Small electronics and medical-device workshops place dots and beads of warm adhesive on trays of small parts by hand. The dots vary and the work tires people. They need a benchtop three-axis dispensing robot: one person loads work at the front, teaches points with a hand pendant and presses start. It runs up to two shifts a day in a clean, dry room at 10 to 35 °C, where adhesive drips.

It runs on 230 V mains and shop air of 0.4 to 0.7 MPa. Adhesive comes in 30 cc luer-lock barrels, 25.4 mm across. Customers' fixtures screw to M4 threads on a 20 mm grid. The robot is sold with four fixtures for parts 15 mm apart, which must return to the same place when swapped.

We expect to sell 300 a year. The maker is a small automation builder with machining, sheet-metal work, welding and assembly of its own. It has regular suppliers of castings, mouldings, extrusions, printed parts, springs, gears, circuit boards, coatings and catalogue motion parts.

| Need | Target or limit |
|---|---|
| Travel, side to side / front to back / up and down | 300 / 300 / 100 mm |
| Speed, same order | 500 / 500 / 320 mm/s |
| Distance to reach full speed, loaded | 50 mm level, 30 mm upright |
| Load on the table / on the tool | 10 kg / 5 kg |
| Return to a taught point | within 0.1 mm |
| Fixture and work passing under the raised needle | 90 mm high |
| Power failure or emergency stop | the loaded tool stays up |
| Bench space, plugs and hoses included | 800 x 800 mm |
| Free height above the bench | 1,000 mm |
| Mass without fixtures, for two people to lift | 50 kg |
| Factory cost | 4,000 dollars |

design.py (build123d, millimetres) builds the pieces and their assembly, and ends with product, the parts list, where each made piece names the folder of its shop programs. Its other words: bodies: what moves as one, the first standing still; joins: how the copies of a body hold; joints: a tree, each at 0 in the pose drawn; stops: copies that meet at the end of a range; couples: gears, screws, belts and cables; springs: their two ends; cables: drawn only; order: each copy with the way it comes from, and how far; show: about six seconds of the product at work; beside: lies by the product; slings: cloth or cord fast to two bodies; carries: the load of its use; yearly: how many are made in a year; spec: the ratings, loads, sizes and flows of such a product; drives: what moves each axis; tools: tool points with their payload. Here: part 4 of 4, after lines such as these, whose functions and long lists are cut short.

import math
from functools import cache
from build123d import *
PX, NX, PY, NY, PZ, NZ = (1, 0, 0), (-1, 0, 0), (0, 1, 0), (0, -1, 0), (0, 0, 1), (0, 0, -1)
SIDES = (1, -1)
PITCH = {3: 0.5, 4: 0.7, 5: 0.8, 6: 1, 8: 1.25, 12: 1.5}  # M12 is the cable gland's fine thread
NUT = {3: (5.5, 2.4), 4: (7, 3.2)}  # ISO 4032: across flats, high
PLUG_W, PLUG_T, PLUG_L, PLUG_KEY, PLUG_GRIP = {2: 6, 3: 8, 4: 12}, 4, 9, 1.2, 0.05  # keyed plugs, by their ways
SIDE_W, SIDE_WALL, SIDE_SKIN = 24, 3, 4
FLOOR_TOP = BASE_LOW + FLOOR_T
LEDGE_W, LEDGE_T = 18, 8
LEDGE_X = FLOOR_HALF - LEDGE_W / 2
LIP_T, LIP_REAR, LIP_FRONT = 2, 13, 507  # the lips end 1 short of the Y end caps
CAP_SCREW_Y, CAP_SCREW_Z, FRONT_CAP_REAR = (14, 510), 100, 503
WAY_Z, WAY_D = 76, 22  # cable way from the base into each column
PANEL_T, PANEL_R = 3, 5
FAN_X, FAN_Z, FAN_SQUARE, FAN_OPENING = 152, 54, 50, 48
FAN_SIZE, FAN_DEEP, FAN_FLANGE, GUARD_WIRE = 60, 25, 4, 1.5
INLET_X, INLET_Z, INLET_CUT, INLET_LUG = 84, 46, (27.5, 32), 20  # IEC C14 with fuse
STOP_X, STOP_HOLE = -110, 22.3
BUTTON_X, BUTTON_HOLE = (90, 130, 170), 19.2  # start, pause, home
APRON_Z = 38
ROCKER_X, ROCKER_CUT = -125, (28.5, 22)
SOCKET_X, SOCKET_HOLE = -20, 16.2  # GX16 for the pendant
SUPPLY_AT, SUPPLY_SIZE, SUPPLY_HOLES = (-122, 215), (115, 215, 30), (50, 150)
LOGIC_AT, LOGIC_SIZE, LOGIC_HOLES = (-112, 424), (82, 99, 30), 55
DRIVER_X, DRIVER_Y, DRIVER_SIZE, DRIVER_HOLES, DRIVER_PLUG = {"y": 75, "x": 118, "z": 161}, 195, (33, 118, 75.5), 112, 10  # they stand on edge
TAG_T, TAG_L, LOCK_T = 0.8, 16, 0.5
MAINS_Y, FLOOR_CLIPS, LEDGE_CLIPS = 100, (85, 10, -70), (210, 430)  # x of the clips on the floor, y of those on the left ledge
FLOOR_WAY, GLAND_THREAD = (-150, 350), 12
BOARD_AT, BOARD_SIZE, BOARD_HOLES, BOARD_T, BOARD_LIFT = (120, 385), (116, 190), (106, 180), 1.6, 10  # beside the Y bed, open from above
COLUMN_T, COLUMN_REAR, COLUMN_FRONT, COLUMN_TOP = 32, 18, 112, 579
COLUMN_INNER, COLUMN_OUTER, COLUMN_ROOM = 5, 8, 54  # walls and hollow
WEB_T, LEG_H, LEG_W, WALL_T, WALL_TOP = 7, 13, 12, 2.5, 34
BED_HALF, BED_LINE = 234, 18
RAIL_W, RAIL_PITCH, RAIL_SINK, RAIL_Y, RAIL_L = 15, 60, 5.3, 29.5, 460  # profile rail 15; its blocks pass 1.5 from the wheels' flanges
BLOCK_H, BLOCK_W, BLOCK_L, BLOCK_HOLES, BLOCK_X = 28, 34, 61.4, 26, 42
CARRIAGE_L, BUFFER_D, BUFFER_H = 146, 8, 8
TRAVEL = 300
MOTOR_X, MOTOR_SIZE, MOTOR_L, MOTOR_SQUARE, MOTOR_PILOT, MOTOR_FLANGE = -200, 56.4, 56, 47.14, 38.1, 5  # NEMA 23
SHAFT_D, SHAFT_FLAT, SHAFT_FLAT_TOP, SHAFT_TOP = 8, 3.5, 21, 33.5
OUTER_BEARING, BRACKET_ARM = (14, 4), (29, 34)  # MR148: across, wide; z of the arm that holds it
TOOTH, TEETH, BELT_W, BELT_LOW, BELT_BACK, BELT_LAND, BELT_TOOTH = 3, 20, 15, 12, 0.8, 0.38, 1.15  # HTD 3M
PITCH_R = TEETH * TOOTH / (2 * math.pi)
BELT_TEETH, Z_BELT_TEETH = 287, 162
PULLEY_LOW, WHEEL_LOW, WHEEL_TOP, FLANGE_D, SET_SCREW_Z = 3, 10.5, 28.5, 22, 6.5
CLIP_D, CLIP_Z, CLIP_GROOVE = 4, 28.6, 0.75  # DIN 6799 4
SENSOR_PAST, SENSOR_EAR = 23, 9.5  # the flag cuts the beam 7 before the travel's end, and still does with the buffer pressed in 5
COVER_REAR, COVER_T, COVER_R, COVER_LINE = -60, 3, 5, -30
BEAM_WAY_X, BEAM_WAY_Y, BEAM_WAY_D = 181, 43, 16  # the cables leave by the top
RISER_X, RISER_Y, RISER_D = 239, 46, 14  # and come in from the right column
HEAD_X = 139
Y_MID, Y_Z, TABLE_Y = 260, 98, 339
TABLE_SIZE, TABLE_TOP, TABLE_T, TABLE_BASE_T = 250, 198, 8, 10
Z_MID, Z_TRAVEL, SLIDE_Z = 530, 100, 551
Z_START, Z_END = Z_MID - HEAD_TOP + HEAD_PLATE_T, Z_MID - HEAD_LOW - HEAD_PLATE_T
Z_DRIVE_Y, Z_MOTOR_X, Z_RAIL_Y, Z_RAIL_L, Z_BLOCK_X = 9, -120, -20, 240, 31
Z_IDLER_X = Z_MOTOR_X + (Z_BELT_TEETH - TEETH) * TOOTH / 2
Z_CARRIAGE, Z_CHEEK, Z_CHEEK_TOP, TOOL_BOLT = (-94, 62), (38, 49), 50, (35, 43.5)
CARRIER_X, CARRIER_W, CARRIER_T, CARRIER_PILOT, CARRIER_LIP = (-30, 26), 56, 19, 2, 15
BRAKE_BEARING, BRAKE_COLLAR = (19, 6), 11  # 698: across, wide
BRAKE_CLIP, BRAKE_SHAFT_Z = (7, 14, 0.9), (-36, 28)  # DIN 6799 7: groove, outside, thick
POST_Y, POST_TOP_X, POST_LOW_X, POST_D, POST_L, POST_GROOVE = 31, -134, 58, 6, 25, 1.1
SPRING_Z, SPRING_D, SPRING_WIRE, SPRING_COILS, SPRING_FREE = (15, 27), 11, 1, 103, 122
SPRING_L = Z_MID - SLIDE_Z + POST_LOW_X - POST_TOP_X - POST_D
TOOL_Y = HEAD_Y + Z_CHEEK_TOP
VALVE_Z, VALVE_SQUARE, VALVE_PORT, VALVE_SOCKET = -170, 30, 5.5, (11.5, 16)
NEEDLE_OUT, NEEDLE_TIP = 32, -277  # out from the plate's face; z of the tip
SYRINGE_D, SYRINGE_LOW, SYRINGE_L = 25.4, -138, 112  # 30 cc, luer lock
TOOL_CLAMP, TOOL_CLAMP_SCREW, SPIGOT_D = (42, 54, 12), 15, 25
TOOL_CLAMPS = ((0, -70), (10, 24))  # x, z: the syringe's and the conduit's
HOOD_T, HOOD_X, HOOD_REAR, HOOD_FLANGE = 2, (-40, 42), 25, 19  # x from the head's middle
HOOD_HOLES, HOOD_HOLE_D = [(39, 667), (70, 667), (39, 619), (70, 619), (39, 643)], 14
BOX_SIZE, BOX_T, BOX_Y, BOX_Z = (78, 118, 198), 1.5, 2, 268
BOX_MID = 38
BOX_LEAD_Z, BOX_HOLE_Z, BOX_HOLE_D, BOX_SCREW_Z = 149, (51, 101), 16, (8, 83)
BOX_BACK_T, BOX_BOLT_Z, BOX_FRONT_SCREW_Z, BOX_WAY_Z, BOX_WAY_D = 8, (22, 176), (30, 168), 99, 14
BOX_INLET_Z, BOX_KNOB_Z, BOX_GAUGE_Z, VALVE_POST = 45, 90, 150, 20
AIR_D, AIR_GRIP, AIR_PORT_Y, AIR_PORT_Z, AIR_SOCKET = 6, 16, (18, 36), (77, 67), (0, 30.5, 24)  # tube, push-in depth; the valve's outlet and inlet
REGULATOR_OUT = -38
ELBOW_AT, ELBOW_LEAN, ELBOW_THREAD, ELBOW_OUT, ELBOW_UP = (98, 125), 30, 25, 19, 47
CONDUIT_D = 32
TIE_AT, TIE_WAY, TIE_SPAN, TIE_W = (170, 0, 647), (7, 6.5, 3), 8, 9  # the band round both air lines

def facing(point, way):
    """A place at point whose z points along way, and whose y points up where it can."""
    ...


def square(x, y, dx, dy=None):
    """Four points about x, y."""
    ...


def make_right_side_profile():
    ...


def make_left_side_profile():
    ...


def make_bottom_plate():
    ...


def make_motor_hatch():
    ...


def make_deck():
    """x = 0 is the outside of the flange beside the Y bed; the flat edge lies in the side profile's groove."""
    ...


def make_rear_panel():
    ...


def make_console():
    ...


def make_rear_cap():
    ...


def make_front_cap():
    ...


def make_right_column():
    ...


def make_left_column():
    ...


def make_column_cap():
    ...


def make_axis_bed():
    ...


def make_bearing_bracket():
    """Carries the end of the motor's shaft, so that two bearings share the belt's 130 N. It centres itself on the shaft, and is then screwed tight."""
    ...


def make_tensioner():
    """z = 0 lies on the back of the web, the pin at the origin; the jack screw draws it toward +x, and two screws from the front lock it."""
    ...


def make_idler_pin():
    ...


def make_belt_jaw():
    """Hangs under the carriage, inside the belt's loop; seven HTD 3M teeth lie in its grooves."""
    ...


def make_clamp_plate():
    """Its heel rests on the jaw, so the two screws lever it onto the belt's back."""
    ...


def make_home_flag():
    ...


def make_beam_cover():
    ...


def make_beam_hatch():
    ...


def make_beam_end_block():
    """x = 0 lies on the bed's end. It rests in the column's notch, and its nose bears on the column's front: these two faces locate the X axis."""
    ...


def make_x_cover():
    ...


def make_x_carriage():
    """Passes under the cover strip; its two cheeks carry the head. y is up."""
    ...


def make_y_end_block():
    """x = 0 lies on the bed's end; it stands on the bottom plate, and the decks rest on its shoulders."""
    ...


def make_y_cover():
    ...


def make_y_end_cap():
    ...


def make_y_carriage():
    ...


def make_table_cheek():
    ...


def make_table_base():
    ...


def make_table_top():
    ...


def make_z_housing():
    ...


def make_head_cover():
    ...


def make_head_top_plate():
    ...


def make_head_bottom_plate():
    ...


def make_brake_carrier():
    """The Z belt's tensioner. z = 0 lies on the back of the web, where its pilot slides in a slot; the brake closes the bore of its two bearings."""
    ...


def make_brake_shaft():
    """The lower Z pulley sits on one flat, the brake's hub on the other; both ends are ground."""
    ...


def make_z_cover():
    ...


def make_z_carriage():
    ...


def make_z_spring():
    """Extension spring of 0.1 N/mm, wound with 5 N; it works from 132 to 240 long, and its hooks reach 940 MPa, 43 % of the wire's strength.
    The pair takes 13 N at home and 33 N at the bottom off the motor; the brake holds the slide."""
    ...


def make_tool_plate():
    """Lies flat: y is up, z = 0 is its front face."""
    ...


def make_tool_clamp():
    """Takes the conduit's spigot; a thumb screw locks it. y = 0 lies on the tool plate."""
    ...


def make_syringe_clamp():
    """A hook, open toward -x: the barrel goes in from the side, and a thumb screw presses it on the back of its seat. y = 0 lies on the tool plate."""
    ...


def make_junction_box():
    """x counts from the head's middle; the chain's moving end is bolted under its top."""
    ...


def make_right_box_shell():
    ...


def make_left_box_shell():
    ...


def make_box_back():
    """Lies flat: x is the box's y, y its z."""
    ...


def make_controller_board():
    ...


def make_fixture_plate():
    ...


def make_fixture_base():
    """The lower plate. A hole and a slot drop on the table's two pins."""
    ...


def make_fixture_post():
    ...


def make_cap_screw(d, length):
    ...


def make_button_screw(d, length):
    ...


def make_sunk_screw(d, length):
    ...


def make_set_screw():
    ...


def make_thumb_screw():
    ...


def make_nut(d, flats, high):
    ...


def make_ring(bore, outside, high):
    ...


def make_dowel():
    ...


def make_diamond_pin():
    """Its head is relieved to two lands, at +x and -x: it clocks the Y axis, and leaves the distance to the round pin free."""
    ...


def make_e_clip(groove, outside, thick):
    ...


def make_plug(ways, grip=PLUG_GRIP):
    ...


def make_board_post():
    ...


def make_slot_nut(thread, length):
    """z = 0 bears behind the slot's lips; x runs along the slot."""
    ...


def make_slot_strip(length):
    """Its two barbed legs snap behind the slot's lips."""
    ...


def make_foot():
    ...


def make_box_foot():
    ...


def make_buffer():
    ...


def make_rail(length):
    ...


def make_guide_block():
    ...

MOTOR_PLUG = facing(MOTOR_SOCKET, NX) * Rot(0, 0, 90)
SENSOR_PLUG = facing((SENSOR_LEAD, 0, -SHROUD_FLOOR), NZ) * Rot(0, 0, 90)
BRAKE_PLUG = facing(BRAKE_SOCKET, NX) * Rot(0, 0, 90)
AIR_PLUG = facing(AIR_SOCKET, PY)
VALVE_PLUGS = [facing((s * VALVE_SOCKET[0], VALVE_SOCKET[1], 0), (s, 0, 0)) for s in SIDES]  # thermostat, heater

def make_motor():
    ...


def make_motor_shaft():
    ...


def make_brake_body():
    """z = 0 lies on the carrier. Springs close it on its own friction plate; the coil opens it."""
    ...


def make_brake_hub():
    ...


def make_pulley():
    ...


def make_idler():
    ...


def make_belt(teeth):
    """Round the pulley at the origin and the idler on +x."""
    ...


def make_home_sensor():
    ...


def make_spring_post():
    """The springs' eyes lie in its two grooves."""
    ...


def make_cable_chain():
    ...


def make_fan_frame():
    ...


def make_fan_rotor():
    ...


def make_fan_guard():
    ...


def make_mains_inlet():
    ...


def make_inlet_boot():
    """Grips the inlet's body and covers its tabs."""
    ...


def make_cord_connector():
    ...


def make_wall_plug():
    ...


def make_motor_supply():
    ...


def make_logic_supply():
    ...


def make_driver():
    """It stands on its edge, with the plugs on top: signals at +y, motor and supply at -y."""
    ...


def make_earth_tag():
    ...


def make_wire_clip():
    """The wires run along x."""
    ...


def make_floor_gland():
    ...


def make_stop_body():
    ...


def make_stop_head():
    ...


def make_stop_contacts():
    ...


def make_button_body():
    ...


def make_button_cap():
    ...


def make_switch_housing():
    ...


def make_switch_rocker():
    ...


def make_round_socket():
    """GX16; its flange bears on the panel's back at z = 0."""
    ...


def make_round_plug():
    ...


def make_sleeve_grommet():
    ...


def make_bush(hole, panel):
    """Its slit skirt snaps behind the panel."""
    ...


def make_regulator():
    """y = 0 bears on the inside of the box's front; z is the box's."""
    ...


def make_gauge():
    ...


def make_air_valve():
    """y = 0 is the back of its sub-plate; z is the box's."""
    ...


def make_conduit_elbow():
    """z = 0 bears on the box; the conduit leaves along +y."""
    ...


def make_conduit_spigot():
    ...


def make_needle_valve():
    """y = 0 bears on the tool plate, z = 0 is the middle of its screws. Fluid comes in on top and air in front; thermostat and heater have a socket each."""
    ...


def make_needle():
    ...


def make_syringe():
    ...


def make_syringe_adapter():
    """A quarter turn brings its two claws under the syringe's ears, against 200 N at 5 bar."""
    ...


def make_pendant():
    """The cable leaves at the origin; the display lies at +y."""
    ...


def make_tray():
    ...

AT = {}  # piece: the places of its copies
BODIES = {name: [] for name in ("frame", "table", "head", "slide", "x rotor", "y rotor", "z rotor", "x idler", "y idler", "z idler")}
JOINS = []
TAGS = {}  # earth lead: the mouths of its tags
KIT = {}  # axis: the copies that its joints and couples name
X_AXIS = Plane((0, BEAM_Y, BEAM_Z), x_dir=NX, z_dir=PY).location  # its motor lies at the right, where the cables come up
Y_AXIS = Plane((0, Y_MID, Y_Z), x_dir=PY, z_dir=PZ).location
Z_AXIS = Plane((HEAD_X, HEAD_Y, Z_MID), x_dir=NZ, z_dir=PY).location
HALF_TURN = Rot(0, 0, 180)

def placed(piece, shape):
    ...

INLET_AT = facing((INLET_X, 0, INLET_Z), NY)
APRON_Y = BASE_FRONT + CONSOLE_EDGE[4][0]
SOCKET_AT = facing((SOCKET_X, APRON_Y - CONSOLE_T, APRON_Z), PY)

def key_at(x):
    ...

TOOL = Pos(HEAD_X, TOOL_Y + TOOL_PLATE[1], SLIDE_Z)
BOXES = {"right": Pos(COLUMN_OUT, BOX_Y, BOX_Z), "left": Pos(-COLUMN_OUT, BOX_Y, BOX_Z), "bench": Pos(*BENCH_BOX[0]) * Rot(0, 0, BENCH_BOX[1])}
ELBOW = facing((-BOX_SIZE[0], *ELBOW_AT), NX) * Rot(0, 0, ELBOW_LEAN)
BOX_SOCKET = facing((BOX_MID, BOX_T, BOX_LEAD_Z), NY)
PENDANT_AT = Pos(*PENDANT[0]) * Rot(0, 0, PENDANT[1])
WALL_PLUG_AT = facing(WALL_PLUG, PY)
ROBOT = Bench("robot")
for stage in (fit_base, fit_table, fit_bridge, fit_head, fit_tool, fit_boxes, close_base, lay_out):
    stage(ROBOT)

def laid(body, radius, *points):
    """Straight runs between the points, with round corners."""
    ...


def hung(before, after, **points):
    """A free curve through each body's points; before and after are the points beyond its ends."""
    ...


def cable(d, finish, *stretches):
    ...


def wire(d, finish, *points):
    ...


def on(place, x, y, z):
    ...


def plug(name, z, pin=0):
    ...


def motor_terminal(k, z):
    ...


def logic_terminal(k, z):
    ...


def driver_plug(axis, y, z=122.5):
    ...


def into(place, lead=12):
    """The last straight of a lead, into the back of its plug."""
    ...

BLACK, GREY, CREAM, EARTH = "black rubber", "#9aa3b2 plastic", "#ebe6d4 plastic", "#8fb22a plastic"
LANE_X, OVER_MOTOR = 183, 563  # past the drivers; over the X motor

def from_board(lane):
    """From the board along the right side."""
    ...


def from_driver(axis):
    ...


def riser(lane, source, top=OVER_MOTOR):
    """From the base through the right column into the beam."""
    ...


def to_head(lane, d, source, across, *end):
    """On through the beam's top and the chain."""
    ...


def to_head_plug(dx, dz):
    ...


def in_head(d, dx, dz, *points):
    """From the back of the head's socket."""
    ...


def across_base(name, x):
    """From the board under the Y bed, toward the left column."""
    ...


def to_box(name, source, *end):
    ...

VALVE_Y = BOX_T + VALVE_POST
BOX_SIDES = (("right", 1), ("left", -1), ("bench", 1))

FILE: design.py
def air_out(box, side, z):
    """From the valve up and out through the box's rear wall."""
    y = VALVE_Y + AIR_PORT_Y[0]
    return [on(BOXES[box], side * BOX_MID, v, h) for v, h in ((y, AIR_PORT_Z[0] - AIR_GRIP), (y, z), (-6, z))]


def air_in(box, side):
    """From the regulator round one bend down into the valve; it is bowed in last, through the box's open side."""
    y, start = VALVE_Y + AIR_PORT_Y[1], BOX_SIZE[1] - BOX_T + REGULATOR_OUT + AIR_GRIP
    return [on(BOXES[box], side * BOX_MID, v, h) for v, h in ((start, BOX_GAUGE_Z), (y, BOX_GAUGE_Z), (y, AIR_PORT_Z[1] - AIR_GRIP))]


def to_valve(box, side):
    return [on(BOXES[box], side * 14, 73, AIR_SOCKET[2]), *into(BOXES[box] * Pos(side * BOX_MID, VALVE_Y, 0) * AIR_PLUG)]


MOTOR_PLUGS = {"x": X_AXIS * Pos(MOTOR_X, 0, 0) * MOTOR_PLUG, "y": Y_AXIS * Pos(MOTOR_X, 0, 0) * HALF_TURN * MOTOR_PLUG, "z": Z_AXIS * Pos(Z_MOTOR_X, Z_DRIVE_Y, 0) * MOTOR_PLUG}
HOME_PLUGS = {axis: frame * Pos(-travel / 2 - SENSOR_PAST, y, WEB_T) * SENSOR_PLUG
              for axis, frame, travel, y in (("x", X_AXIS, TRAVEL, 0), ("y", Y_AXIS, TRAVEL, 0), ("z", Z_AXIS, Z_TRAVEL, Z_DRIVE_Y))}
VALVE_AIR = on(TOOL, 0, NEEDLE_OUT + 20, VALVE_Z + VALVE_PORT)
THERMOSTAT, HEATER = (into(TOOL * Pos(0, 0, VALVE_Z) * place, 20) for place in VALVE_PLUGS)
SYRINGE_AIR = on(TOOL, 0, NEEDLE_OUT + 22, SYRINGE_LOW + SYRINGE_L + 8)
SPIGOT = on(TOOL, TOOL_CLAMPS[1][0], NEEDLE_OUT, TOOL_CLAMPS[1][1] + TOOL_CLAMP[2] / 2)
ELBOW_BEND, ELBOW_MOUTH = (on(BOXES["left"] * ELBOW, 0, y, ELBOW_OUT) for y in (0, ELBOW_UP))
RIGHT_LOOP = [(272, -54, 412), (224, -70, 378), (162, -80, 342), (94, -85, 337), (47, -85, 374), (27, -80, 439), (34, -70, 504), (68, -55, 571), (110, -30, 614)]
LEFT_LOOP = [(-300, -32, 398), (-316, -35, 353), (-303, -30, 314), (-258, -30, 311), (-227, -25, 347), (-242, -20, 390), (-283, -20, 402), (-310, -43, 362), (-292, -45, 326),
             (-239, -44, 316), (-153, -45, 322), (-70, -45, 334), (-5, -40, 358), (47, -35, 404), (66, -30, 473), (96, -22, 545), (135, -12, 605)]
BUNDLE = [TIE_AT, (207, 60, 653), (226, 150, 627), (227, 232, 590), (196, 268, 545), (165, 282, 497)]
CONDUIT = [(-365, 137, 505), (-364, 137, 585), (-346, 138, 660), (-302, 143, 731), (-239, 152, 782), (-168, 163, 805), (-92, 177, 802), (-20, 192, 780), (50, 208, 743), (106, 224, 691)]
CORD = [(84, -56, INLET_Z + 5), (76, -76, 42), (48, -88, 22), (-7, -82, 4.5), (-53, -68, 3.5), (-100, -30, 3.5), (-138, 14, 3.5), (-150, 80, 3.5), (-200, 170, 3.5), (-262, 232, 8)]


def shifted(points, dx, dy, dz):
    return [(x + dx, y + dy, z + dz) for x, y, z in points]


def behind(place, x, depth, y=0, lead=18):
    return [on(place, x, y, -depth), on(place, x, y, -depth - lead)]


def mains_in(s):
    """From the inlet along the floor and the left ledge, through the clips, to the switch."""
    x, y, low, high = 1.4 * s - LEDGE_X, MAINS_Y + 1.4 * s, FLOOR_TOP + 4, FLOOR_TOP + LEDGE_T + 4
    return [*behind(INLET_AT, 7 * s, 32, 3, 20), (110 + 1.4 * s, 75, 40), (110 + 1.4 * s, y, low), (-150, y, low), (-170, y, high), (x, y, high), (x, 465, high),
            *behind(ROCKER_AT, 10, 26, 5.5 * s)[::-1]]


def from_tag(name, end):
    return [on(TAGS[name][end], x, 0, 0) for x in (0, 12)]


def bond(name, *between):
    return wire(2.5, EARTH, *from_tag(name, 0), *between, *from_tag(name, 1)[::-1])


ROCKER_AT = facing((ROCKER_X, APRON_Y, APRON_Z), PY)
POLES = ((1, 0, "brown plastic"), (-1, 1, "blue plastic"))  # live and neutral: side, terminal, colour

# Rails: 230 V, 2.3 A at most: inlet with a T4A fuse in the live > two-pole switch > both supplies. Mains stays inside the base,
#        in double-insulated wire that five clips hold; a boot covers the inlet's tabs.
#        Earth: inlet > its own screw in the bare bottom plate; from there a lead each to supplies, Y bed, rear panel, console and decks.
#        Side profiles and Y end blocks stand on that plate with bare faces, and the Y motor lies on a bare seat of the bed.
#        36 V, 5.9 A, motor supply > 6.3 A fuse > both stop relays > 10 ohm, which a third relay bridges once the drivers are charged
#        > the three drivers (2.8 A a phase, 1.4 A each from the rail). The processor watches this rail.
#        24 V, 2.2 A, logic supply > board: processor (5 V, 3.3 V), sensors, relays, brake, fans, valves, nozzle heater, pendant.
# X motor: middle driver, right column, beam.  Y motor: inner driver, in the base.  Z motor: outer driver, right column, beam, chain, head socket.
# Z brake, 0.3 A: "brake" output, beside the Z motor's cable. It opens only while both stop relays are in and the motor rail is up;
#        1.3 N m is 136 N on the belt, against 52 N that the springs leave of the slide with 5 kg.
# Home sensors: "x home", "y home", "z home", beside their motors' cables.  Nozzle thermostat: "sensor", chain, junction box.
#        These and the keys are 24 V inputs, through optocouplers and filters.
# Stop button: each contact feeds one of two force-guided relays. Their contacts in series cut the motor rail, the brake and the air valves.
#        They stay out until the button is released and the home key is pressed, and won't come in again if either has welded.
# Start, pause, home: "keys".  Pendant: RS-232 and fused 24 V by the console's socket, on four of its eight contacts.
#        The other four are for the enabling switch: two contacts, one for each stop relay's feed.
# Fans: "left fan", "right fan".  Air valves: board outputs, up each column, and through the floor to the bench box.  Heater: left column, conduit.
#        The heater's 24 V isn't cut by the stop, so its plug on the board is of another series than the valves' and the brake's.
# Air: shop air of 0.4 to 0.7 MPa plugs into each box's front > filter and regulator > 3/2 valve, which vents when off > tube.
#      The left box presses the syringe, the right one opens the needle valve; the bench box is a spare, and its tube lies free.
# Motors, drivers, brake, sensors, valves, fans and keys each have one sheathed cable that holds all their cores.
# Motors, brake, sensors and valves have a keyed plug, and the head comes off as a whole at its round plug.
CABLES = [
    cable(7, BLACK, hung((84, 0, INLET_Z + 5), on(WALL_PLUG_AT, 0, 0, 0), frame=[*CORD, on(WALL_PLUG_AT, 0, 0, 46)])),
    *[wire(2.5, colour, *mains_in(s)) for s, _, colour in POLES],
    *[wire(2.5, colour, *behind(ROCKER_AT, 0, 26, 5.5 * s), *logic_terminal(k, 62)[::-1]) for s, k, colour in POLES],
    *[wire(2.5, colour, *logic_terminal(k, 84), *motor_terminal(k, 84)[::-1]) for _, k, colour in POLES],
    wire(2.5, EARTH, *behind(INLET_AT, 0, 32, 7), (112, 90, 55), (108, 110, 36), *from_tag("inlet", 0)[::-1]),
    wire(2.5, EARTH, *from_tag("supplies", 0), (-141, 92, 62), *motor_terminal(2, 62)[::-1]),
    wire(2.5, EARTH, *motor_terminal(2, 84), *logic_terminal(2, 84)[::-1]),
    bond("rear panel", (-176, 48, 70), (-176, 40, 108), (-192, 22, 112)),
    bond("left deck", (-128, 60, 70), (-90, 62, 100)),
    bond("right deck", (98, 75, 70), (85, 62, 100)),
    bond("y bed", (-40, 200, 55), (0, 205, Y_Z - 3)),
    bond("console", (-98, 498, 48), (-75, 514, 52), (-42, 520, 44)),
    *[wire(3, colour, *motor_terminal(k, z), *plug("motor in", z, pin)[::-1]) for k, z, pin, colour in ((6, 64, 0.6, "red plastic"), (5, 69, -0.6, BLACK))],
    *[wire(2, colour, *logic_terminal(k, z), *plug("logic in", z, pin)[::-1]) for k, z, pin, colour in ((4, 58, 0.6, "red plastic"), (3, 61, -0.6, BLACK))],
    *[wire(4, "red plastic", *plug("motor out", 122.5, k - 1), *driver_plug(axis, -18)[::-1]) for k, axis in enumerate(DRIVER_X)],
    *[wire(3, GREY, *plug(axis + " drive", z), (DRIVER_X[axis], 275, z), (DRIVER_X[axis], 258, 119), *driver_plug(axis, 33, 119)[::-1]) for axis, z in zip("xyz", (90, 95, 100))],
    wire(4, BLACK, *riser("x motor", from_driver("x"), MOTOR_PLUGS["x"].position.Z), *into(MOTOR_PLUGS["x"], 6)),
    wire(4, BLACK, *driver_plug("y", -38), (DRIVER_X["y"], 122, 122.5), (DRIVER_X["y"], 122, 66), *into(MOTOR_PLUGS["y"], 53)),
    cable(4, BLACK, *to_head("z motor", 4, from_driver("z"), -3, *to_head_plug(0, -1.8))),
    cable(3, BLACK, *to_head("z home", 3, from_board("z home"), 3, *to_head_plug(1.5, 1.6))),
    cable(2.5, BLACK, *to_head("brake", 2.5, from_board("brake"), 9, *to_head_plug(-1.5, 1.6))),
    in_head(3, 0, 3, (171, 138, 651), (171, 138, 679), *into(MOTOR_PLUGS["z"], 20)),
    in_head(3, -2, -3, (167, 113, 645), (167, 113, 610), *into(HOME_PLUGS["z"], 18)),
    in_head(2.5, 3, -3, (172, 116, 645), (172, 116, 625), (164, 144, 606), (164, 144, 470), *into(Z_AXIS * Pos(Z_IDLER_X, Z_DRIVE_Y, -CARRIER_T) * BRAKE_PLUG, 9)),
    wire(3, BLACK, *riser("x home", from_board("x home")), (165, 50, OVER_MOTOR), *into(HOME_PLUGS["x"], 24)),
    wire(3, BLACK, *plug("y home", 70), (20, 280, 70), *into(HOME_PLUGS["y"], 24)),
    cable(3, CREAM, *to_head("sensor", 3, from_board("sensor"), -12, (HEAD_X + 10, *HOOD_HOLES[0]), (HEAD_X + HOOD_X[1] + 3, *HOOD_HOLES[0])),
          hung((HEAD_X + HOOD_X[1], *HOOD_HOLES[0]), THERMOSTAT[1], head=[(207, 66, 662)], slide=[*shifted(BUNDLE[2:], -3, -3, 7), (160, 262, 450), (180, 240, 418), (178, 226, 388)]),
          [["slide", list(THERMOSTAT[1]), list(NX)]]),
    *[wire(2.5, BLACK, *plug(name, 58), (x, 290, 58), (x, 108, 58), (s * 110, 100, 58), (s * FAN_X, 60, 40), (s * FAN_X, PANEL_T + FAN_DEEP, FAN_Z - 29))
      for name, s, x in (("right fan", 1, 46), ("left fan", -1, 42))],
    *[wire(1.6, finish, *plug("stop", 66, s + j / 2), (STOP_X + 28 + 4 * s + 2 * j, 468, 66), *behind(key_at(STOP_X), 12 * j, 47, 5 * s)[::-1])
      for s, finish in zip(SIDES, ("red plastic", BLACK)) for j in SIDES],
    *[wire(2.5, GREY, *plug("keys", 84, k - 1), (x, 478, 80), *behind(key_at(x), 0, 37)[::-1]) for k, x in enumerate(BUTTON_X)],
    wire(4, GREY, *plug("pendant", 58), (SOCKET_X, 473, 52), *behind(SOCKET_AT, 0, 7.5)[::-1]),
    cable(6, GREY, hung(on(SOCKET_AT, 0, 0, 0), on(PENDANT_AT, 0, 0, 15), frame=[on(SOCKET_AT, 0, 0, 40), (SOCKET_X - 15, 625, 26), (-110, 670, 5), (-145, 740, 3.5), (-115, 805, 4.5),
                                                                               on(PENDANT_AT, 8, -52, 11), on(PENDANT_AT, 0, -18, 15)])),
    *[wire(3, BLACK, *to_box(name + " valve", source, *to_valve(name, s))) for (name, s), source in zip(BOX_SIDES, (from_board("right valve"), across_base("left valve", -44)))],
    wire(3, BLACK, *to_box("heater", across_base("heater", -48), *[on(BOXES["left"], x, y, ELBOW_AT[1]) for x, y in ((-19, 64), (-56, 64), (-56, ELBOW_AT[0]))], ELBOW_BEND, ELBOW_MOUTH)),
    cable(CONDUIT_D, BLACK, hung(ELBOW_BEND, shifted([SPIGOT], 0, 0, 22)[0], frame=[ELBOW_MOUTH, *CONDUIT[:6]], slide=CONDUIT[6:]),
          [["slide", list(shifted([SPIGOT], 0, 0, 22)[0]), list(NZ)]]),
    cable(3, BLACK, laid("slide", 12, *shifted([SPIGOT], 0, 0, 22), *shifted([SPIGOT], 0, 0, -29), (HEATER[0][0], TOOL_Y + 17, SPIGOT[2] - 29),
                         (HEATER[0][0], TOOL_Y + 17, 420), *HEATER)),
    *[wire(AIR_D, "blue plastic", *air_in(name, s)) for name, s in BOX_SIDES],
    wire(6, CREAM, *air_out("right", 1, BOX_LEAD_Z)),
    cable(9, GREY, [["frame", list(on(BOXES["right"], BOX_MID, y, BOX_LEAD_Z)), list(NY)] for y in (0, -20)],
          hung(on(BOXES["right"], BOX_MID, -20, BOX_LEAD_Z), VALVE_AIR, frame=RIGHT_LOOP[:5], head=RIGHT_LOOP[5:] + BUNDLE[:2], slide=[*BUNDLE[2:], (142, 302, 430)]),
          [["slide", list(VALVE_AIR), list(NY)]]),
    cable(6, CREAM, laid("frame", 21, *air_out("left", -1, BOX_LEAD_Z)),
          hung(on(BOXES["left"], -BOX_MID, -10, BOX_LEAD_Z), SYRINGE_AIR, frame=LEFT_LOOP[:11], head=LEFT_LOOP[11:] + shifted(BUNDLE[:2], 0, 0, -TIE_SPAN),
               slide=[*shifted(BUNDLE[2:], 2, -4, -TIE_SPAN), (130, 296, 468), (112, 322, 492), (128, 304, 528)]), [["slide", list(SYRINGE_AIR), list(NY)]]),
    cable(2 * TIE_SPAN + 1, CREAM, laid("head", 0, *(on(facing(*shifted([TIE_AT], 0, 0, 1 - TIE_SPAN / 2), TIE_WAY), 0, 0, s * TIE_W / 2) for s in (-1, 1)))),  # the band round both air lines
    cable(4, BLACK, [["frame", list(on(BOXES["bench"] * BOX_SOCKET, 0, 0, 40)), [-0.087, -0.996, 0]]],
          hung(on(BOXES["bench"] * BOX_SOCKET, 0, 0, 50), (FLOOR_WAY[0] - 40, FLOOR_WAY[1] - 30, 2.5), frame=[(-314, 186, 120), (-305, 188, 60), (-275, 200, 30), (-240, 245, 6), (-215, 290, 3)]),
          laid("frame", 12, (FLOOR_WAY[0] - 30, FLOOR_WAY[1] - 20, 2.5), (*FLOOR_WAY, 2.5), (*FLOOR_WAY, 76), *plug("spare valve", 76)[::-1])),
    wire(3, BLACK, *behind(BOXES["bench"] * BOX_SOCKET, 0, 7.5), on(BOXES["bench"], 14, 40, 110), *to_valve("bench", 1)),
    cable(6, CREAM, laid("frame", 21, *air_out("bench", 1, BOX_HOLE_Z[1])),
          hung(on(BOXES["bench"], BOX_MID, -10, BOX_HOLE_Z[1]), (-262, 400, 3),
               frame=[(-316, 222, 82), (-342, 222, 74), (-362, 250, 128), (-377, 290, 187), (-381, 335, 199), (-382, 380, 186), (-380, 420, 140), (-365, 445, 70), (-330, 450, 14), (-285, 425, 3)])),
]


# The list of pieces

PROFILE, PLATE, SHEET = "aluminium 6063-T6", "aluminium 6061-T6", "aluminium 5052-H32"


def made(material, finish="aluminium", folder=None):
    return {"folder": folder, "material": material, "finish": finish}


def bought(name, material, finish, grams, *threads, **words):
    return {"bought": name, "material": material, "finish": finish, "grams": grams, **({"threads": list(threads)} if threads else {}), **words}


def thread(d, start, end, male=False, pitch=None):
    """start, end: points, or heights on the z axis."""
    start, end = ([0, 0, p] if isinstance(p, (int, float)) else list(p) for p in (start, end))
    return {"male": male, "d": d, "pitch": pitch or PITCH[d], "from": start, "to": end}


SCREWS = {"Cap screw": "ISO4762", "Button screw": "ISO7380", "Sunk screw": "ISO10642", "Set screw": "ISO4026"}
GUIDE = "profile rail and carriage 15, standard, {} long, 11.4 kN"
BLOCK_THREADS = [thread(4, (x, y, BLOCK_H), (x, y, BLOCK_H - 5)) for x, y in square(0, 0, BLOCK_HOLES)]
MOTOR = "NEMA stepper motor 23, 56 x 56, long 8 mm shaft with two flats, 1.2 N m, 2.8 A, with socket"
BRAKE = "flat spring-applied brake with its own friction plate, 1.3 N m, 24 V 7 W, bore 8 with flat, 56 x 14.5"
SHAFT_BEARING = "miniature ball bearing MR148 ZZ, 8 x 14 x 4"
BELT = "timing belt round-tooth 3 mm, 15 wide, endless, {} long"
FAN = "axial fan 60 x 60 x 25, 24 V 2 W, 38 m3/h"
STOP = "emergency stop switch for a 22 mm hole, latching mushroom head, 2 NC, 10 A"
BUTTON = "stainless push-button switch for a 19 mm hole, 1 NO, 5 A"
SWITCH = "mains rocker switch, 2-pole, lit, 250 V 16 A, for a cut-out 28.5 x 22"
BUSHES = {"Way bush": (WAY_D, SIDE_WALL), "Cable bush": (BEAM_WAY_D, COVER_T), "Riser bush": (RISER_D, COVER_T), "Lead bush": (HOOD_HOLE_D, HOOD_T),
          "Tube bush": (BOX_HOLE_D, BOX_T), "Long bush": (BOX_WAY_D, BOX_BACK_T + COLUMN_OUTER)}
PIECES = {
    **dict.fromkeys(("Right side profile", "Left side profile", "Rear panel", "Console", "Right column", "Left column", "Axis bed", "Beam cover", "Y cover",
                     "Z housing", "Head cover"), made(PROFILE)),
    **dict.fromkeys(("Tensioner", "Belt jaw", "Clamp plate", "Beam end block", "X carriage", "Y end block", "Y carriage", "Table cheek", "Table base", "Table top",
                     "Head top plate", "Head bottom plate", "Z carriage", "Tool plate", "Tool clamp", "Fixture post",
                     "Bearing bracket", "Brake carrier", "Syringe clamp"), made(PLATE)),
    **dict.fromkeys(("Bottom plate", "Motor hatch", "Deck", "Rear cap", "Column cap", "X cover", "Y end cap", "Z cover", "Beam hatch"), made(SHEET)),
    **dict.fromkeys(("Junction box", "Right box shell", "Left box shell", "Box back"), made(SHEET, "white paint")),
    "Bench box shell": made(SHEET, "#c9cdd2 paint", "right_box_shell"),
    "Front cap": made(SHEET, "black paint"),
    "Home flag": made("steel DC01", "zinc steel"),
    **dict.fromkeys(("Idler pin", "Brake shaft"), made("alloy steel 42CrMo4", "blackened steel")),
    "Z spring": made("spring steel", "steel"),
    "Controller board": made("FR4", "green plastic"),
    **dict.fromkeys(("Fixture plate", "Fixture base"), made("phenolic laminate", "#2c2c2e plastic")),
    **{name: {"bought": f"{SCREWS[kind]} {size}", "finish": "blackened steel" if kind == "Cap screw" else "zinc steel"}
       for name in AT for kind, _, size in [name.rpartition(" ")] if kind in SCREWS},
    "Button screw M6x16": {"bought": "ISO7380 M6x16", "finish": "blackened steel"},
    "Sunk screw M5x20": {"bought": "ISO10642 M5x20", "finish": "blackened steel"},
    "Sunk screw M3x6": {"bought": "ISO10642 M3x6", "finish": "blackened steel"},
    "Nut M3": {"bought": "ISO4032 M3"},
    "Nut M4": {"bought": "ISO4032 M4"},
    "Dowel": {"bought": "ISO2338 4x12"},
    "Diamond pin": bought("diamond locating pin, head 4 x 6, shank 3 p6 x 6, hardened", "steel", "steel", 1),
    "E-clip": {"bought": "DIN6799 4"},
    "Brake clip": {"bought": "DIN6799 7"},
    "Brake bearing inner ring": {"bought": "BEARING 698"},
    "Brake bearing outer ring": {"bought": "BEARING 698"},
    "Brake spacer": bought("spacer sleeve 8 x 11 x 7", "steel", "steel", 2.4),
    "Brake body": bought(BRAKE, "steel", "zinc steel", 170),
    "Brake hub": bought(BRAKE, "steel", "steel", 12),
    "Shaft bearing inner ring": bought(SHAFT_BEARING, "steel", "steel", 0.7),
    "Shaft bearing outer ring": bought(SHAFT_BEARING, "steel", "steel", 1.3),
    **{f"Plug {ways}-way": bought(f"keyed crimp plug with friction lock, {ways} contacts, 3 A", "PA6", "white plastic", 0.2 * ways) for ways in PLUG_W},
    "Bearing inner ring": {"bought": "BEARING 685"},
    "Bearing outer ring": {"bought": "BEARING 685"},
    "Bearing spacer": bought("spacer sleeve 5 x 7 x 8", "aluminium", "aluminium", 0.4),
    "Thumb screw M4x12": bought("knurled thumb screw DIN 464 M4 x 12", "steel", "zinc steel", 8, thread(4, 0, -12, True)),
    "Slot nut M4": bought("sliding T-slot nut for profile 30, slot 8, M4", "steel", "zinc steel", 6, thread(4, 1.5, -4.5)),
    "Slot nut M6": bought("sliding T-slot nut for profile 30, slot 8, M6", "steel", "zinc steel", 8, thread(6, 1.5, -4.5)),
    "Side strip": bought("slot cover strip 8, cut to 391", "PVC", "black plastic", 9, flexible=True),
    "Top strip": bought("slot cover strip 8, cut to 494", "PVC", "black plastic", 11, flexible=True),
    "Foot": bought("rubber foot with stud 30 x 15, M8 x 16, 40 kg", "rubber", "black rubber", 25, thread(8, 0, 16, True)),
    "Box foot": {"bought": "FOOT 10x3"},
    "Buffer": bought("polyurethane buffer 8 x 8, 95 Shore A, with stud M3 x 6", "polyurethane rubber", "black rubber", 1.5, thread(3, 0, -6, True)),
    "Board post": bought("hexagon standoff M3 x 10, male and female", "brass", "brass", 2, thread(3, 0, -6, True), thread(3, BOARD_LIFT, BOARD_LIFT - 6)),
    "Valve post": bought("hexagon standoff M4 x 20, female", "brass", "brass", 5, thread(4, 0, VALVE_POST)),
    "Spring post": bought("spring anchor 6 x 25, two grooves, M4", "steel", "zinc steel", 6, thread(4, 0, -6, True)),
    "Rail": bought(GUIDE.format(RAIL_L), "steel", "steel", 667),
    "Guide block": bought(GUIDE.format(RAIL_L), "steel", "steel", 180, *BLOCK_THREADS),
    "Z rail": bought(GUIDE.format(Z_RAIL_L), "steel", "steel", 348),
    "Z guide block": bought(GUIDE.format(Z_RAIL_L), "steel", "steel", 180, *BLOCK_THREADS),
    "Motor": bought(MOTOR, "steel", "black paint", 685),
    "Motor shaft": bought(MOTOR, "steel", "steel", 20),
    "Pulley": bought("timing pulley round-tooth 3 mm, 20 teeth, 15 wide, bore 8", "aluminium", "aluminium", 12,
                     *[thread(4, (3.5 * x, 3.5 * y, SET_SCREW_Z), (8 * x, 8 * y, SET_SCREW_Z)) for x, y, _ in (PX, PY)]),
    "Idler": bought("toothed idler pulley round-tooth 3 mm, 20 teeth, 15 wide, bore 11", "aluminium", "aluminium", 8),
    "Belt": bought(BELT.format(BELT_TEETH * TOOTH), "rubber", "black rubber", 28, flexible=True),
    "Z belt": bought(BELT.format(Z_BELT_TEETH * TOOTH), "rubber", "black rubber", 16, flexible=True),
    "Home sensor": bought("slotted optical sensor, 5 mm slot, NPN, 5 to 24 V 15 mA, with socket", "PC", "black plastic", 3),
    "Cable chain": bought("cable chain 18 x 40 inside, pitch 32, R 42, end links with tie combs", "PA6-GF30", "#1c1c1e plastic", 270, flexible=True),  # stiff links on pins
    "Fan frame": bought(FAN, "PBT-GF30", "black plastic", 38),
    "Fan rotor": bought(FAN, "PBT-GF30", "black plastic", 26),
    "Fan guard": bought("wire finger guard 60 mm", "steel", "chrome", 8),
    "Mains inlet": bought("IEC appliance inlet C14, 10 A, with fuse T4A, screwed, 4.8 mm tabs", "PA6", "black plastic", 18),
    "Inlet boot": bought("insulating boot for a fused C14 inlet", "PVC", "black plastic", 9),
    "Cord connector": bought("IEC cord connector C13, 10 A, moulded on", "PVC", "black plastic", 30),
    "Wall plug": bought("earthed mains plug CEE 7/7, 16 A, moulded on", "PVC", "black plastic", 40),
    "Motor supply": bought("switching power supply, 100 to 240 V in, 36 V 5.9 A 200 W out, caged, 215 x 115 x 30", "aluminium", "aluminium", 660,
                           *[thread(4, (x, y, 0), (x, y, 4)) for x, y in square(0, 0, *SUPPLY_HOLES)]),
    "Logic supply": bought("switching power supply, 100 to 240 V in, 24 V 2.2 A 50 W out, caged, 99 x 82 x 30", "aluminium", "aluminium", 230,
                           *[thread(3, (0, s * LOGIC_HOLES / 2, 0), (0, s * LOGIC_HOLES / 2, 3.5)) for s in SIDES]),
    "Stepper driver": bought("microstep driver 20 to 50 V, 4.2 A peak, 118 x 75.5 x 33", "aluminium", "black paint", 280),
    "Earth tag": bought("ring terminal M4, 1.5 mm2", "copper", "tin", 1),
    "Lock washer": bought("toothed lock washer DIN 6798 A, M4", "steel", "zinc steel", 0.15),
    "Wire clip": bought("self-adhesive wire clip 14 x 14", "PA6", "white plastic", 0.6),
    "Stop body": bought(STOP, "PA6", "yellow plastic", 12, thread(22, 0, -13, True, 1.5)),
    "Stop head": bought(STOP, "PA6", "red plastic", 10),
    "Stop contacts": bought(STOP, "PA6", "black plastic", 24),
    "Stop nut": bought("panel nut M22 x 1.5", "PA6", "black plastic", 2, thread(22, 0, 6, pitch=1.5)),
    "Button body": bought(BUTTON, "stainless steel", "stainless steel", 16, thread(19, 0, -16, True, 1)),
    "Button cap": bought(BUTTON, "stainless steel", "stainless steel", 3),
    "Button nut": bought("panel nut M19 x 1", "brass", "chrome", 3, thread(19, 0, 3, pitch=1)),
    "Switch housing": bought(SWITCH, "PA6", "black plastic", 11),
    "Switch rocker": bought(SWITCH, "PC", "red plastic", 3),
    "Round socket": bought("round panel socket GX16-8, 125 V 5 A", "zinc", "chrome", 9, thread(16, 0, 11.5, True, 1)),
    "Socket nut": bought("panel nut M16 x 1", "brass", "chrome", 1.3, thread(16, 0, 2, pitch=1)),
    "Round plug": bought("GX aviation plug GX16-8, 8 contacts, 7 mm cable, 200 V, 5 A", "zinc", "chrome", 18, thread(16, 5.5, 11.5, pitch=1)),
    "Head socket": bought("round panel socket GX16-9, 125 V 5 A", "zinc", "chrome", 9, thread(16, 0, 11.5, True, 1)),
    "Head plug": bought("GX aviation plug GX16-9, 9 contacts, 7 mm cable, 125 V, 5 A", "zinc", "chrome", 18, thread(16, 5.5, 11.5, pitch=1)),
    "Sleeve grommet": bought("rubber sleeve grommet for a 16 mm hole, 9 mm lead", "rubber", "black rubber", 2.5),
    **{name: bought(f"nylon snap bush for a {hole} mm hole, {panel} mm panel", "PA6", "white plastic", round(hole * (panel + 5) / 300, 1), flexible=True)
       for name, (hole, panel) in BUSHES.items()},
    "Floor gland": {"bought": "GLAND M12", "finish": "black plastic"},
    "Regulator": bought("panel air regulator 0 to 0.7 MPa with filter, 6 mm push-in ports", "aluminium", "black paint", 190,
                        thread(20, (0, 0, BOX_KNOB_Z), (0, 10, BOX_KNOB_Z), True, 1.5), thread(9.7, (0, 0, BOX_GAUGE_Z), (0, -9, BOX_GAUGE_Z), pitch=0.907)),
    "Regulator nut": bought("panel nut M20 x 1.5", "PA6", "black plastic", 2, thread(20, 0, 5, pitch=1.5)),
    "Gauge": bought("back entry pressure gauge 40 mm, 0 to 1 MPa, G1/8", "steel", "black paint", 50, thread(9.7, 0, -8, True, 0.907)),
    "Air valve": bought("3/2 solenoid air valve 24 V 2.5 W, 6 mm push-in ports", "aluminium", "aluminium", 95),
    "Conduit elbow": bought("conduit elbow 32, M25", "PA6", "black plastic", 40, thread(ELBOW_THREAD, 0, -9, True, 1.5)),
    "Elbow nut": bought("lock nut M25 x 1.5", "PA6", "black plastic", 3, thread(ELBOW_THREAD, 0, 5, pitch=1.5)),
    "Conduit spigot": bought("conduit end sleeve 32, spigot 25", "PA6", "black plastic", 22),
    "Needle valve": bought("air-operated needle dispensing valve, luer lock, nozzle heater 24 V 5 W with thermostat and thermal fuse", "aluminium", "aluminium", 170),
    "Needle": bought("dispensing needle 18 G, luer lock", "PP", "green plastic", 0.5),
    "Syringe": bought("syringe barrel 30 cc, luer lock", "PP", "clear", 12),
    "Syringe adapter": bought("syringe air adapter 30 cc", "acetal", "blue plastic", 12),
    "Pendant": bought("teach pendant with display, 30 keys and three-position enabling switch with 2 contacts, 24 V 2 W", "ABS", "#9aa3b0 plastic", 440),
    "Tray": bought("conductive foam parts tray 260 x 245 x 26, 180 pockets", "foam", "#38383a plastic", 70, prop=True),
}
PIECES = {name: {**piece, "folder": piece["folder"] or name.lower().replace(" ", "_")} if "folder" in piece else piece for name, piece in PIECES.items()}

if __name__ == "__main__":
    assembly = Compound(children=[
        *placed("Right side profile", make_right_side_profile()),  # Right side profile
        *placed("Left side profile", make_left_side_profile()),  # Left side profile
        *placed("Rear panel", make_rear_panel()),  # Rear panel
        *placed("Console", make_console()),  # Console
        *placed("Right column", make_right_column()),  # Right column
        *placed("Left column", make_left_column()),  # Left column
        *placed("Axis bed", make_axis_bed()),  # Axis bed
        *placed("Beam cover", make_beam_cover()),  # Beam cover
        *placed("Y cover", make_y_cover()),  # Y cover
        *placed("Z housing", make_z_housing()),  # Z housing
        *placed("Head cover", make_head_cover()),  # Head cover
        *placed("Tensioner", make_tensioner()),  # Tensioner
        *placed("Belt jaw", make_belt_jaw()),  # Belt jaw
        *placed("Clamp plate", make_clamp_plate()),  # Clamp plate
        *placed("Beam end block", make_beam_end_block()),  # Beam end block
        *placed("X carriage", make_x_carriage()),  # X carriage
        *placed("Y end block", make_y_end_block()),  # Y end block
        *placed("Y carriage", make_y_carriage()),  # Y carriage
        *placed("Table cheek", make_table_cheek()),  # Table cheek
        *placed("Table base", make_table_base()),  # Table base
        *placed("Table top", make_table_top()),  # Table top
        *placed("Head top plate", make_head_top_plate()),  # Head top plate
        *placed("Head bottom plate", make_head_bottom_plate()),  # Head bottom plate
        *placed("Z carriage", make_z_carriage()),  # Z carriage
        *placed("Tool plate", make_tool_plate()),  # Tool plate
        *placed("Tool clamp", make_tool_clamp()),  # Tool clamp
        *placed("Fixture post", make_fixture_post()),  # Fixture post
        *placed("Bearing bracket", make_bearing_bracket()),  # Bearing bracket
        *placed("Brake carrier", make_brake_carrier()),  # Brake carrier
        *placed("Syringe clamp", make_syringe_clamp()),  # Syringe clamp
        *placed("Bottom plate", make_bottom_plate()),  # Bottom plate
        *placed("Motor hatch", make_motor_hatch()),  # Motor hatch
        *placed("Deck", make_deck()),  # Deck
        *placed("Rear cap", make_rear_cap()),  # Rear cap
        *placed("Column cap", make_column_cap()),  # Column cap
        *placed("X cover", make_x_cover()),  # X cover
        *placed("Y end cap", make_y_end_cap()),  # Y end cap
        *placed("Z cover", make_z_cover()),  # Z cover
        *placed("Beam hatch", make_beam_hatch()),  # Beam hatch
        *placed("Box back", make_box_back()),  # Box back

        *placed("Junction box", make_junction_box()),  # Junction box
        *placed("Right box shell", make_right_box_shell()),  # Right box shell
        *placed("Left box shell", make_left_box_shell()),  # Left box shell
        *placed("Bench box shell", make_right_box_shell()),  # Bench box shell
        *placed("Front cap", make_front_cap()),  # Front cap
        *placed("Home flag", make_home_flag()),  # Home flag
        *placed("Idler pin", make_idler_pin()),  # Idler pin
        *placed("Brake shaft", make_brake_shaft()),  # Brake shaft
        *placed("Z spring", make_z_spring()),  # Z spring
        *placed("Controller board", make_controller_board()),  # Controller board
        *placed("Fixture plate", make_fixture_plate()),  # Fixture plate
        *placed("Fixture base", make_fixture_base()),  # Fixture base
        *placed("Button screw M5x16", make_button_screw(5, 16)),  # Button screw M5x16
        *placed("Sunk screw M4x10", make_sunk_screw(4, 10)),  # Sunk screw M4x10
        *placed("Sunk screw M3x10", make_sunk_screw(3, 10)),  # Sunk screw M3x10
        *placed("Cap screw M4x8", make_cap_screw(4, 8)),  # Cap screw M4x8
        *placed("Button screw M4x8", make_button_screw(4, 8)),  # Button screw M4x8
        *placed("Button screw M3x5", make_button_screw(3, 5)),  # Button screw M3x5
        *placed("Cap screw M4x16", make_cap_screw(4, 16)),  # Cap screw M4x16
        *placed("Set screw M4x4", make_set_screw()),  # Set screw M4x4
        *placed("Cap screw M4x10", make_cap_screw(4, 10)),  # Cap screw M4x10
        *placed("Cap screw M4x14", make_cap_screw(4, 14)),  # Cap screw M4x14
        *placed("Button screw M3x8", make_button_screw(3, 8)),  # Button screw M3x8
        *placed("Cap screw M4x12", make_cap_screw(4, 12)),  # Cap screw M4x12
        *placed("Button screw M3x12", make_button_screw(3, 12)),  # Button screw M3x12
        *placed("Button screw M3x20", make_button_screw(3, 20)),  # Button screw M3x20
        *placed("Sunk screw M3x12", make_sunk_screw(3, 12)),  # Sunk screw M3x12
        *placed("Cap screw M4x25", make_cap_screw(4, 25)),  # Cap screw M4x25
        *placed("Button screw M4x12", make_button_screw(4, 12)),  # Button screw M4x12
        *placed("Sunk screw M3x6", make_sunk_screw(3, 6)),  # Sunk screw M3x6
        *placed("Cap screw M5x50", make_cap_screw(5, 50)),  # Cap screw M5x50
        *placed("Button screw M6x16", make_button_screw(6, 16)),  # Button screw M6x16
        *placed("Cap screw M6x30", make_cap_screw(6, 30)),  # Cap screw M6x30
        *placed("Cap screw M4x20", make_cap_screw(4, 20)),  # Cap screw M4x20
        *placed("Cap screw M4x30", make_cap_screw(4, 30)),  # Cap screw M4x30
        *placed("Cap screw M5x30", make_cap_screw(5, 30)),  # Cap screw M5x30
        *placed("Cap screw M5x20", make_cap_screw(5, 20)),  # Cap screw M5x20
        *placed("Sunk screw M5x20", make_sunk_screw(5, 20)),  # Sunk screw M5x20
        *placed("Nut M3", make_nut(3, *NUT[3])),  # Nut M3
        *placed("Nut M4", make_nut(4, *NUT[4])),  # Nut M4
        *placed("Dowel", make_dowel()),  # Dowel
        *placed("Diamond pin", make_diamond_pin()),  # Diamond pin
        *placed("E-clip", make_e_clip(CLIP_D, 9, 0.7)),  # E-clip
        *placed("Brake clip", make_e_clip(*BRAKE_CLIP)),  # Brake clip
        *placed("Brake bearing inner ring", make_ring(SHAFT_D, 11.5, BRAKE_BEARING[1])),  # Brake bearing inner ring
        *placed("Brake bearing outer ring", make_ring(11.6, *BRAKE_BEARING)),  # Brake bearing outer ring
        *placed("Brake spacer", make_ring(SHAFT_D + 0.05, BRAKE_COLLAR, CARRIER_T - 2 * BRAKE_BEARING[1])),  # Brake spacer
        *placed("Brake body", make_brake_body()),  # Brake body
        *placed("Brake hub", make_brake_hub()),  # Brake hub
        *placed("Shaft bearing inner ring", make_ring(SHAFT_D, 9.9, OUTER_BEARING[1])),  # Shaft bearing inner ring
        *placed("Shaft bearing outer ring", make_ring(10, *OUTER_BEARING)),  # Shaft bearing outer ring
        *placed("Plug 2-way", make_plug(2)),  # Plug 2-way
        *placed("Plug 3-way", make_plug(3)),  # Plug 3-way
        *placed("Plug 4-way", make_plug(4)),  # Plug 4-way
        *placed("Bearing inner ring", make_ring(5, 6.9, 5)),  # Bearing inner ring
        *placed("Bearing outer ring", make_ring(7, 11, 5)),  # Bearing outer ring
        *placed("Bearing spacer", make_ring(5.05, 6.9, WHEEL_TOP - WHEEL_LOW - 10)),  # Bearing spacer
        *placed("Thumb screw M4x12", make_thumb_screw()),  # Thumb screw M4x12
        *placed("Slot nut M4", make_slot_nut(4, 12)),  # Slot nut M4
        *placed("Slot nut M6", make_slot_nut(6, 16)),  # Slot nut M6
        *placed("Side strip", make_slot_strip(FRONT_CAP_REAR - COLUMN_FRONT)),  # Side strip
        *placed("Top strip", make_slot_strip(LIP_FRONT - LIP_REAR)),  # Top strip
        *placed("Foot", make_foot()),  # Foot
        *placed("Box foot", make_box_foot()),  # Box foot
        *placed("Buffer", make_buffer()),  # Buffer
        *placed("Board post", make_board_post()),  # Board post
        *placed("Valve post", make_nut(4, 7, VALVE_POST)),  # Valve post
        *placed("Spring post", make_spring_post()),  # Spring post
        *placed("Rail", make_rail(RAIL_L)),  # Rail
        *placed("Guide block", make_guide_block()),  # Guide block
        *placed("Z rail", make_rail(Z_RAIL_L)),  # Z rail
        *placed("Z guide block", make_guide_block()),  # Z guide block
        *placed("Motor", make_motor()),  # Motor
        *placed("Motor shaft", make_motor_shaft()),  # Motor shaft
        *placed("Pulley", make_pulley()),  # Pulley
        *placed("Idler", make_idler()),  # Idler
        *placed("Belt", make_belt(BELT_TEETH)),  # Belt
        *placed("Z belt", make_belt(Z_BELT_TEETH)),  # Z belt
        *placed("Home sensor", make_home_sensor()),  # Home sensor
        *placed("Cable chain", make_cable_chain()),  # Cable chain
        *placed("Fan frame", make_fan_frame()),  # Fan frame
        *placed("Fan rotor", make_fan_rotor()),  # Fan rotor
        *placed("Fan guard", make_fan_guard()),  # Fan guard
        *placed("Mains inlet", make_mains_inlet()),  # Mains inlet
        *placed("Inlet boot", make_inlet_boot()),  # Inlet boot
        *placed("Cord connector", make_cord_connector()),  # Cord connector
        *placed("Wall plug", make_wall_plug()),  # Wall plug
        *placed("Motor supply", make_motor_supply()),  # Motor supply
        *placed("Logic supply", make_logic_supply()),  # Logic supply
        *placed("Stepper driver", make_driver()),  # Stepper driver
        *placed("Earth tag", make_earth_tag()),  # Earth tag
        *placed("Lock washer", make_ring(4.3, 8, LOCK_T)),  # Lock washer
        *placed("Wire clip", make_wire_clip()),  # Wire clip
        *placed("Stop body", make_stop_body()),  # Stop body
        *placed("Stop head", make_stop_head()),  # Stop head
        *placed("Stop contacts", make_stop_contacts()),  # Stop contacts
        *placed("Stop nut", make_ring(22, 29, 6)),  # Stop nut
        *placed("Button body", make_button_body()),  # Button body
        *placed("Button cap", make_button_cap()),  # Button cap
        *placed("Button nut", make_nut(19, 22, 3)),  # Button nut
        *placed("Switch housing", make_switch_housing()),  # Switch housing
        *placed("Switch rocker", make_switch_rocker()),  # Switch rocker
        *placed("Round socket", make_round_socket()),  # Round socket
        *placed("Socket nut", make_nut(16, 18, 2)),  # Socket nut
        *placed("Round plug", make_round_plug()),  # Round plug
        *placed("Head socket", make_round_socket()),  # Head socket
        *placed("Head plug", make_round_plug()),  # Head plug
        *placed("Sleeve grommet", make_sleeve_grommet()),  # Sleeve grommet
        *placed("Way bush", make_bush(*BUSHES["Way bush"])),  # Way bush
        *placed("Cable bush", make_bush(*BUSHES["Cable bush"])),  # Cable bush
        *placed("Riser bush", make_bush(*BUSHES["Riser bush"])),  # Riser bush
        *placed("Lead bush", make_bush(*BUSHES["Lead bush"])),  # Lead bush
        *placed("Tube bush", make_bush(*BUSHES["Tube bush"])),  # Tube bush
        *placed("Long bush", make_bush(*BUSHES["Long bush"])),  # Long bush
        *placed("Floor gland", make_floor_gland()),  # Floor gland
        *placed("Regulator", make_regulator()),  # Regulator
        *placed("Regulator nut", make_nut(20, 24, 5)),  # Regulator nut
        *placed("Gauge", make_gauge()),  # Gauge
        *placed("Air valve", make_air_valve()),  # Air valve
        *placed("Conduit elbow", make_conduit_elbow()),  # Conduit elbow
        *placed("Elbow nut", make_nut(ELBOW_THREAD, 30, 5)),  # Elbow nut
        *placed("Conduit spigot", make_conduit_spigot()),  # Conduit spigot
        *placed("Needle valve", make_needle_valve()),  # Needle valve
        *placed("Needle", make_needle()),  # Needle
        *placed("Syringe", make_syringe()),  # Syringe
        *placed("Syringe adapter", make_syringe_adapter()),  # Syringe adapter
        *placed("Pendant", make_pendant()),  # Pendant
        *placed("Tray", make_tray()),  # Tray
    ])

REACH = BED_HALF - CARRIAGE_L / 2 - BUFFER_H
RANGES = {
    "x": [-REACH - HEAD_X, REACH - HEAD_X],
    "y": [Y_MID - REACH - TABLE_Y, Y_MID + REACH - TABLE_Y],
    "z": [Z_MID - Z_END + Z_CARRIAGE[1] + BUFFER_H - SLIDE_Z, Z_MID - Z_START + Z_CARRIAGE[0] - BUFFER_H - SLIDE_Z],
}
SLIDES = (("x", "frame", "head", PX, 500, -1), ("y", "frame", "table", PY, 500, 1), ("z", "head", "slide", PZ, 320, -1))  # mm/s; 1 if it runs from motor to idler
HOLDING, DROOP = 1200, 0.8  # the motor's N mm at rest, and what it loses a rpm on 36 V


def belt_force(speed):
    """N at so many mm/s. With full payload X needs 50 and Y 52 of 84 at 3 m/s2; Z needs 72 of 99 at 2 m/s2, at the top, where its springs help least."""
    return round((HOLDING - DROOP * 60 * speed / (TEETH * TOOTH)) / PITCH_R)


NEEDLE_AT = list((TOOL * Pos(0, NEEDLE_OUT, NEEDLE_TIP)).position)

product = {
    "name": "Benchtop three-axis dispensing robot",
    "yearly": 300,
    "pieces": PIECES,
    "bodies": BODIES,
    "joins": JOINS,
    "joints": [joint for axis, on, moves, way, _, _ in SLIDES for joint in (
        {"name": axis, "type": "slide", "on": on, "moves": moves, "at": KIT[axis]["hubs"][0], "axis": list(way), "range": RANGES[axis]},
        *({"name": f"{axis} {wheel}", "type": "hinge", "on": on, "moves": f"{axis} {wheel}", "at": hub, "axis": KIT[axis]["shaft"]}
          for wheel, hub in zip(("rotor", "idler"), KIT[axis]["hubs"])))],
    "stops": [{"joint": axis, "at": at, "between": [buffer, end]} for axis, *_, sense in SLIDES
              for at, buffer, end in zip(RANGES[axis][::sense], KIT[axis]["buffers"], KIT[axis]["ends"])],
    "couples": [couple for axis, *_, sense in SLIDES for couple in (
        {"follows": axis + " rotor", "drive": axis, "ratio": -sense * 360 / (TEETH * TOOTH), "between": [KIT[axis]["pulley"], KIT[axis]["jaw"]], "belt": KIT[axis]["belt"]},
        {"follows": axis + " idler", "drive": axis + " rotor", "ratio": 1, "between": [KIT[axis]["idler"], KIT[axis]["pulley"]], "belt": KIT[axis]["belt"]})],
    "drives": [{"joint": axis, "by": KIT[axis]["motor"], "rated": belt_force(speed), "peak": belt_force(0), "speed": speed, "brake": axis == "z"} for axis, *_, speed, _ in SLIDES],
    "tools": [{"on": "Tool plate-1", "at": NEEDLE_AT, "payload_kg": 5}, {"on": "Table top-1", "at": [0, TABLE_Y, TABLE_TOP], "payload_kg": 10}],
    "springs": [{"copy": f"Z spring-{k + 1}", "from": ["head", list((Z_AXIS * Pos(POST_TOP_X + POST_D / 2, POST_Y, z)).position)],
                 "to": ["slide", list((Z_AXIS * Pos(POST_TOP_X + POST_D / 2 + SPRING_L, POST_Y, z)).position)]} for k, z in enumerate(SPRING_Z)],
    "slings": [["Cable chain-1", "frame", "head"]],
    "cables": CABLES,
    "order": ROBOT.steps,
    "show": [
        {"move": {"x": -59, "y": -19}, "seconds": 0.6}, {"move": {"z": -68}, "seconds": 0.5},
        {"move": {"x": -219}, "seconds": 1, "steady": True}, {"move": {"y": -179}, "seconds": 1, "steady": True},
        {"move": {"x": -59}, "seconds": 1, "steady": True}, {"move": {"y": -19}, "seconds": 1, "steady": True},
        {"move": {"z": 0}, "seconds": 0.4}, {"move": {"x": 0, "y": 0}, "seconds": 0.5}],
    "carries": [{"on": ["Table top-1"], "newtons": 100}, {"on": ["Tool plate-1"], "newtons": 50}],
    "beside": ["Tray-1", "Pendant-1", "Wall plug-1"],
    "spec": {
        "grams": 44000,
        "volts": 230, "watts": 265,
        "mates": [["Table top-1", "M4"], ["Axis bed-1", "NEMA 23"], ["Z housing-1", "NEMA 23"]],
        "flows": [{"of": "adhesive", "bar": 5, "in": list(on(TOOL, 0, NEEDLE_OUT, SYRINGE_LOW + 50)), "out": list(on(TOOL, 0, NEEDLE_OUT, NEEDLE_TIP + 1)), "bore": 0.8}],
    },
}
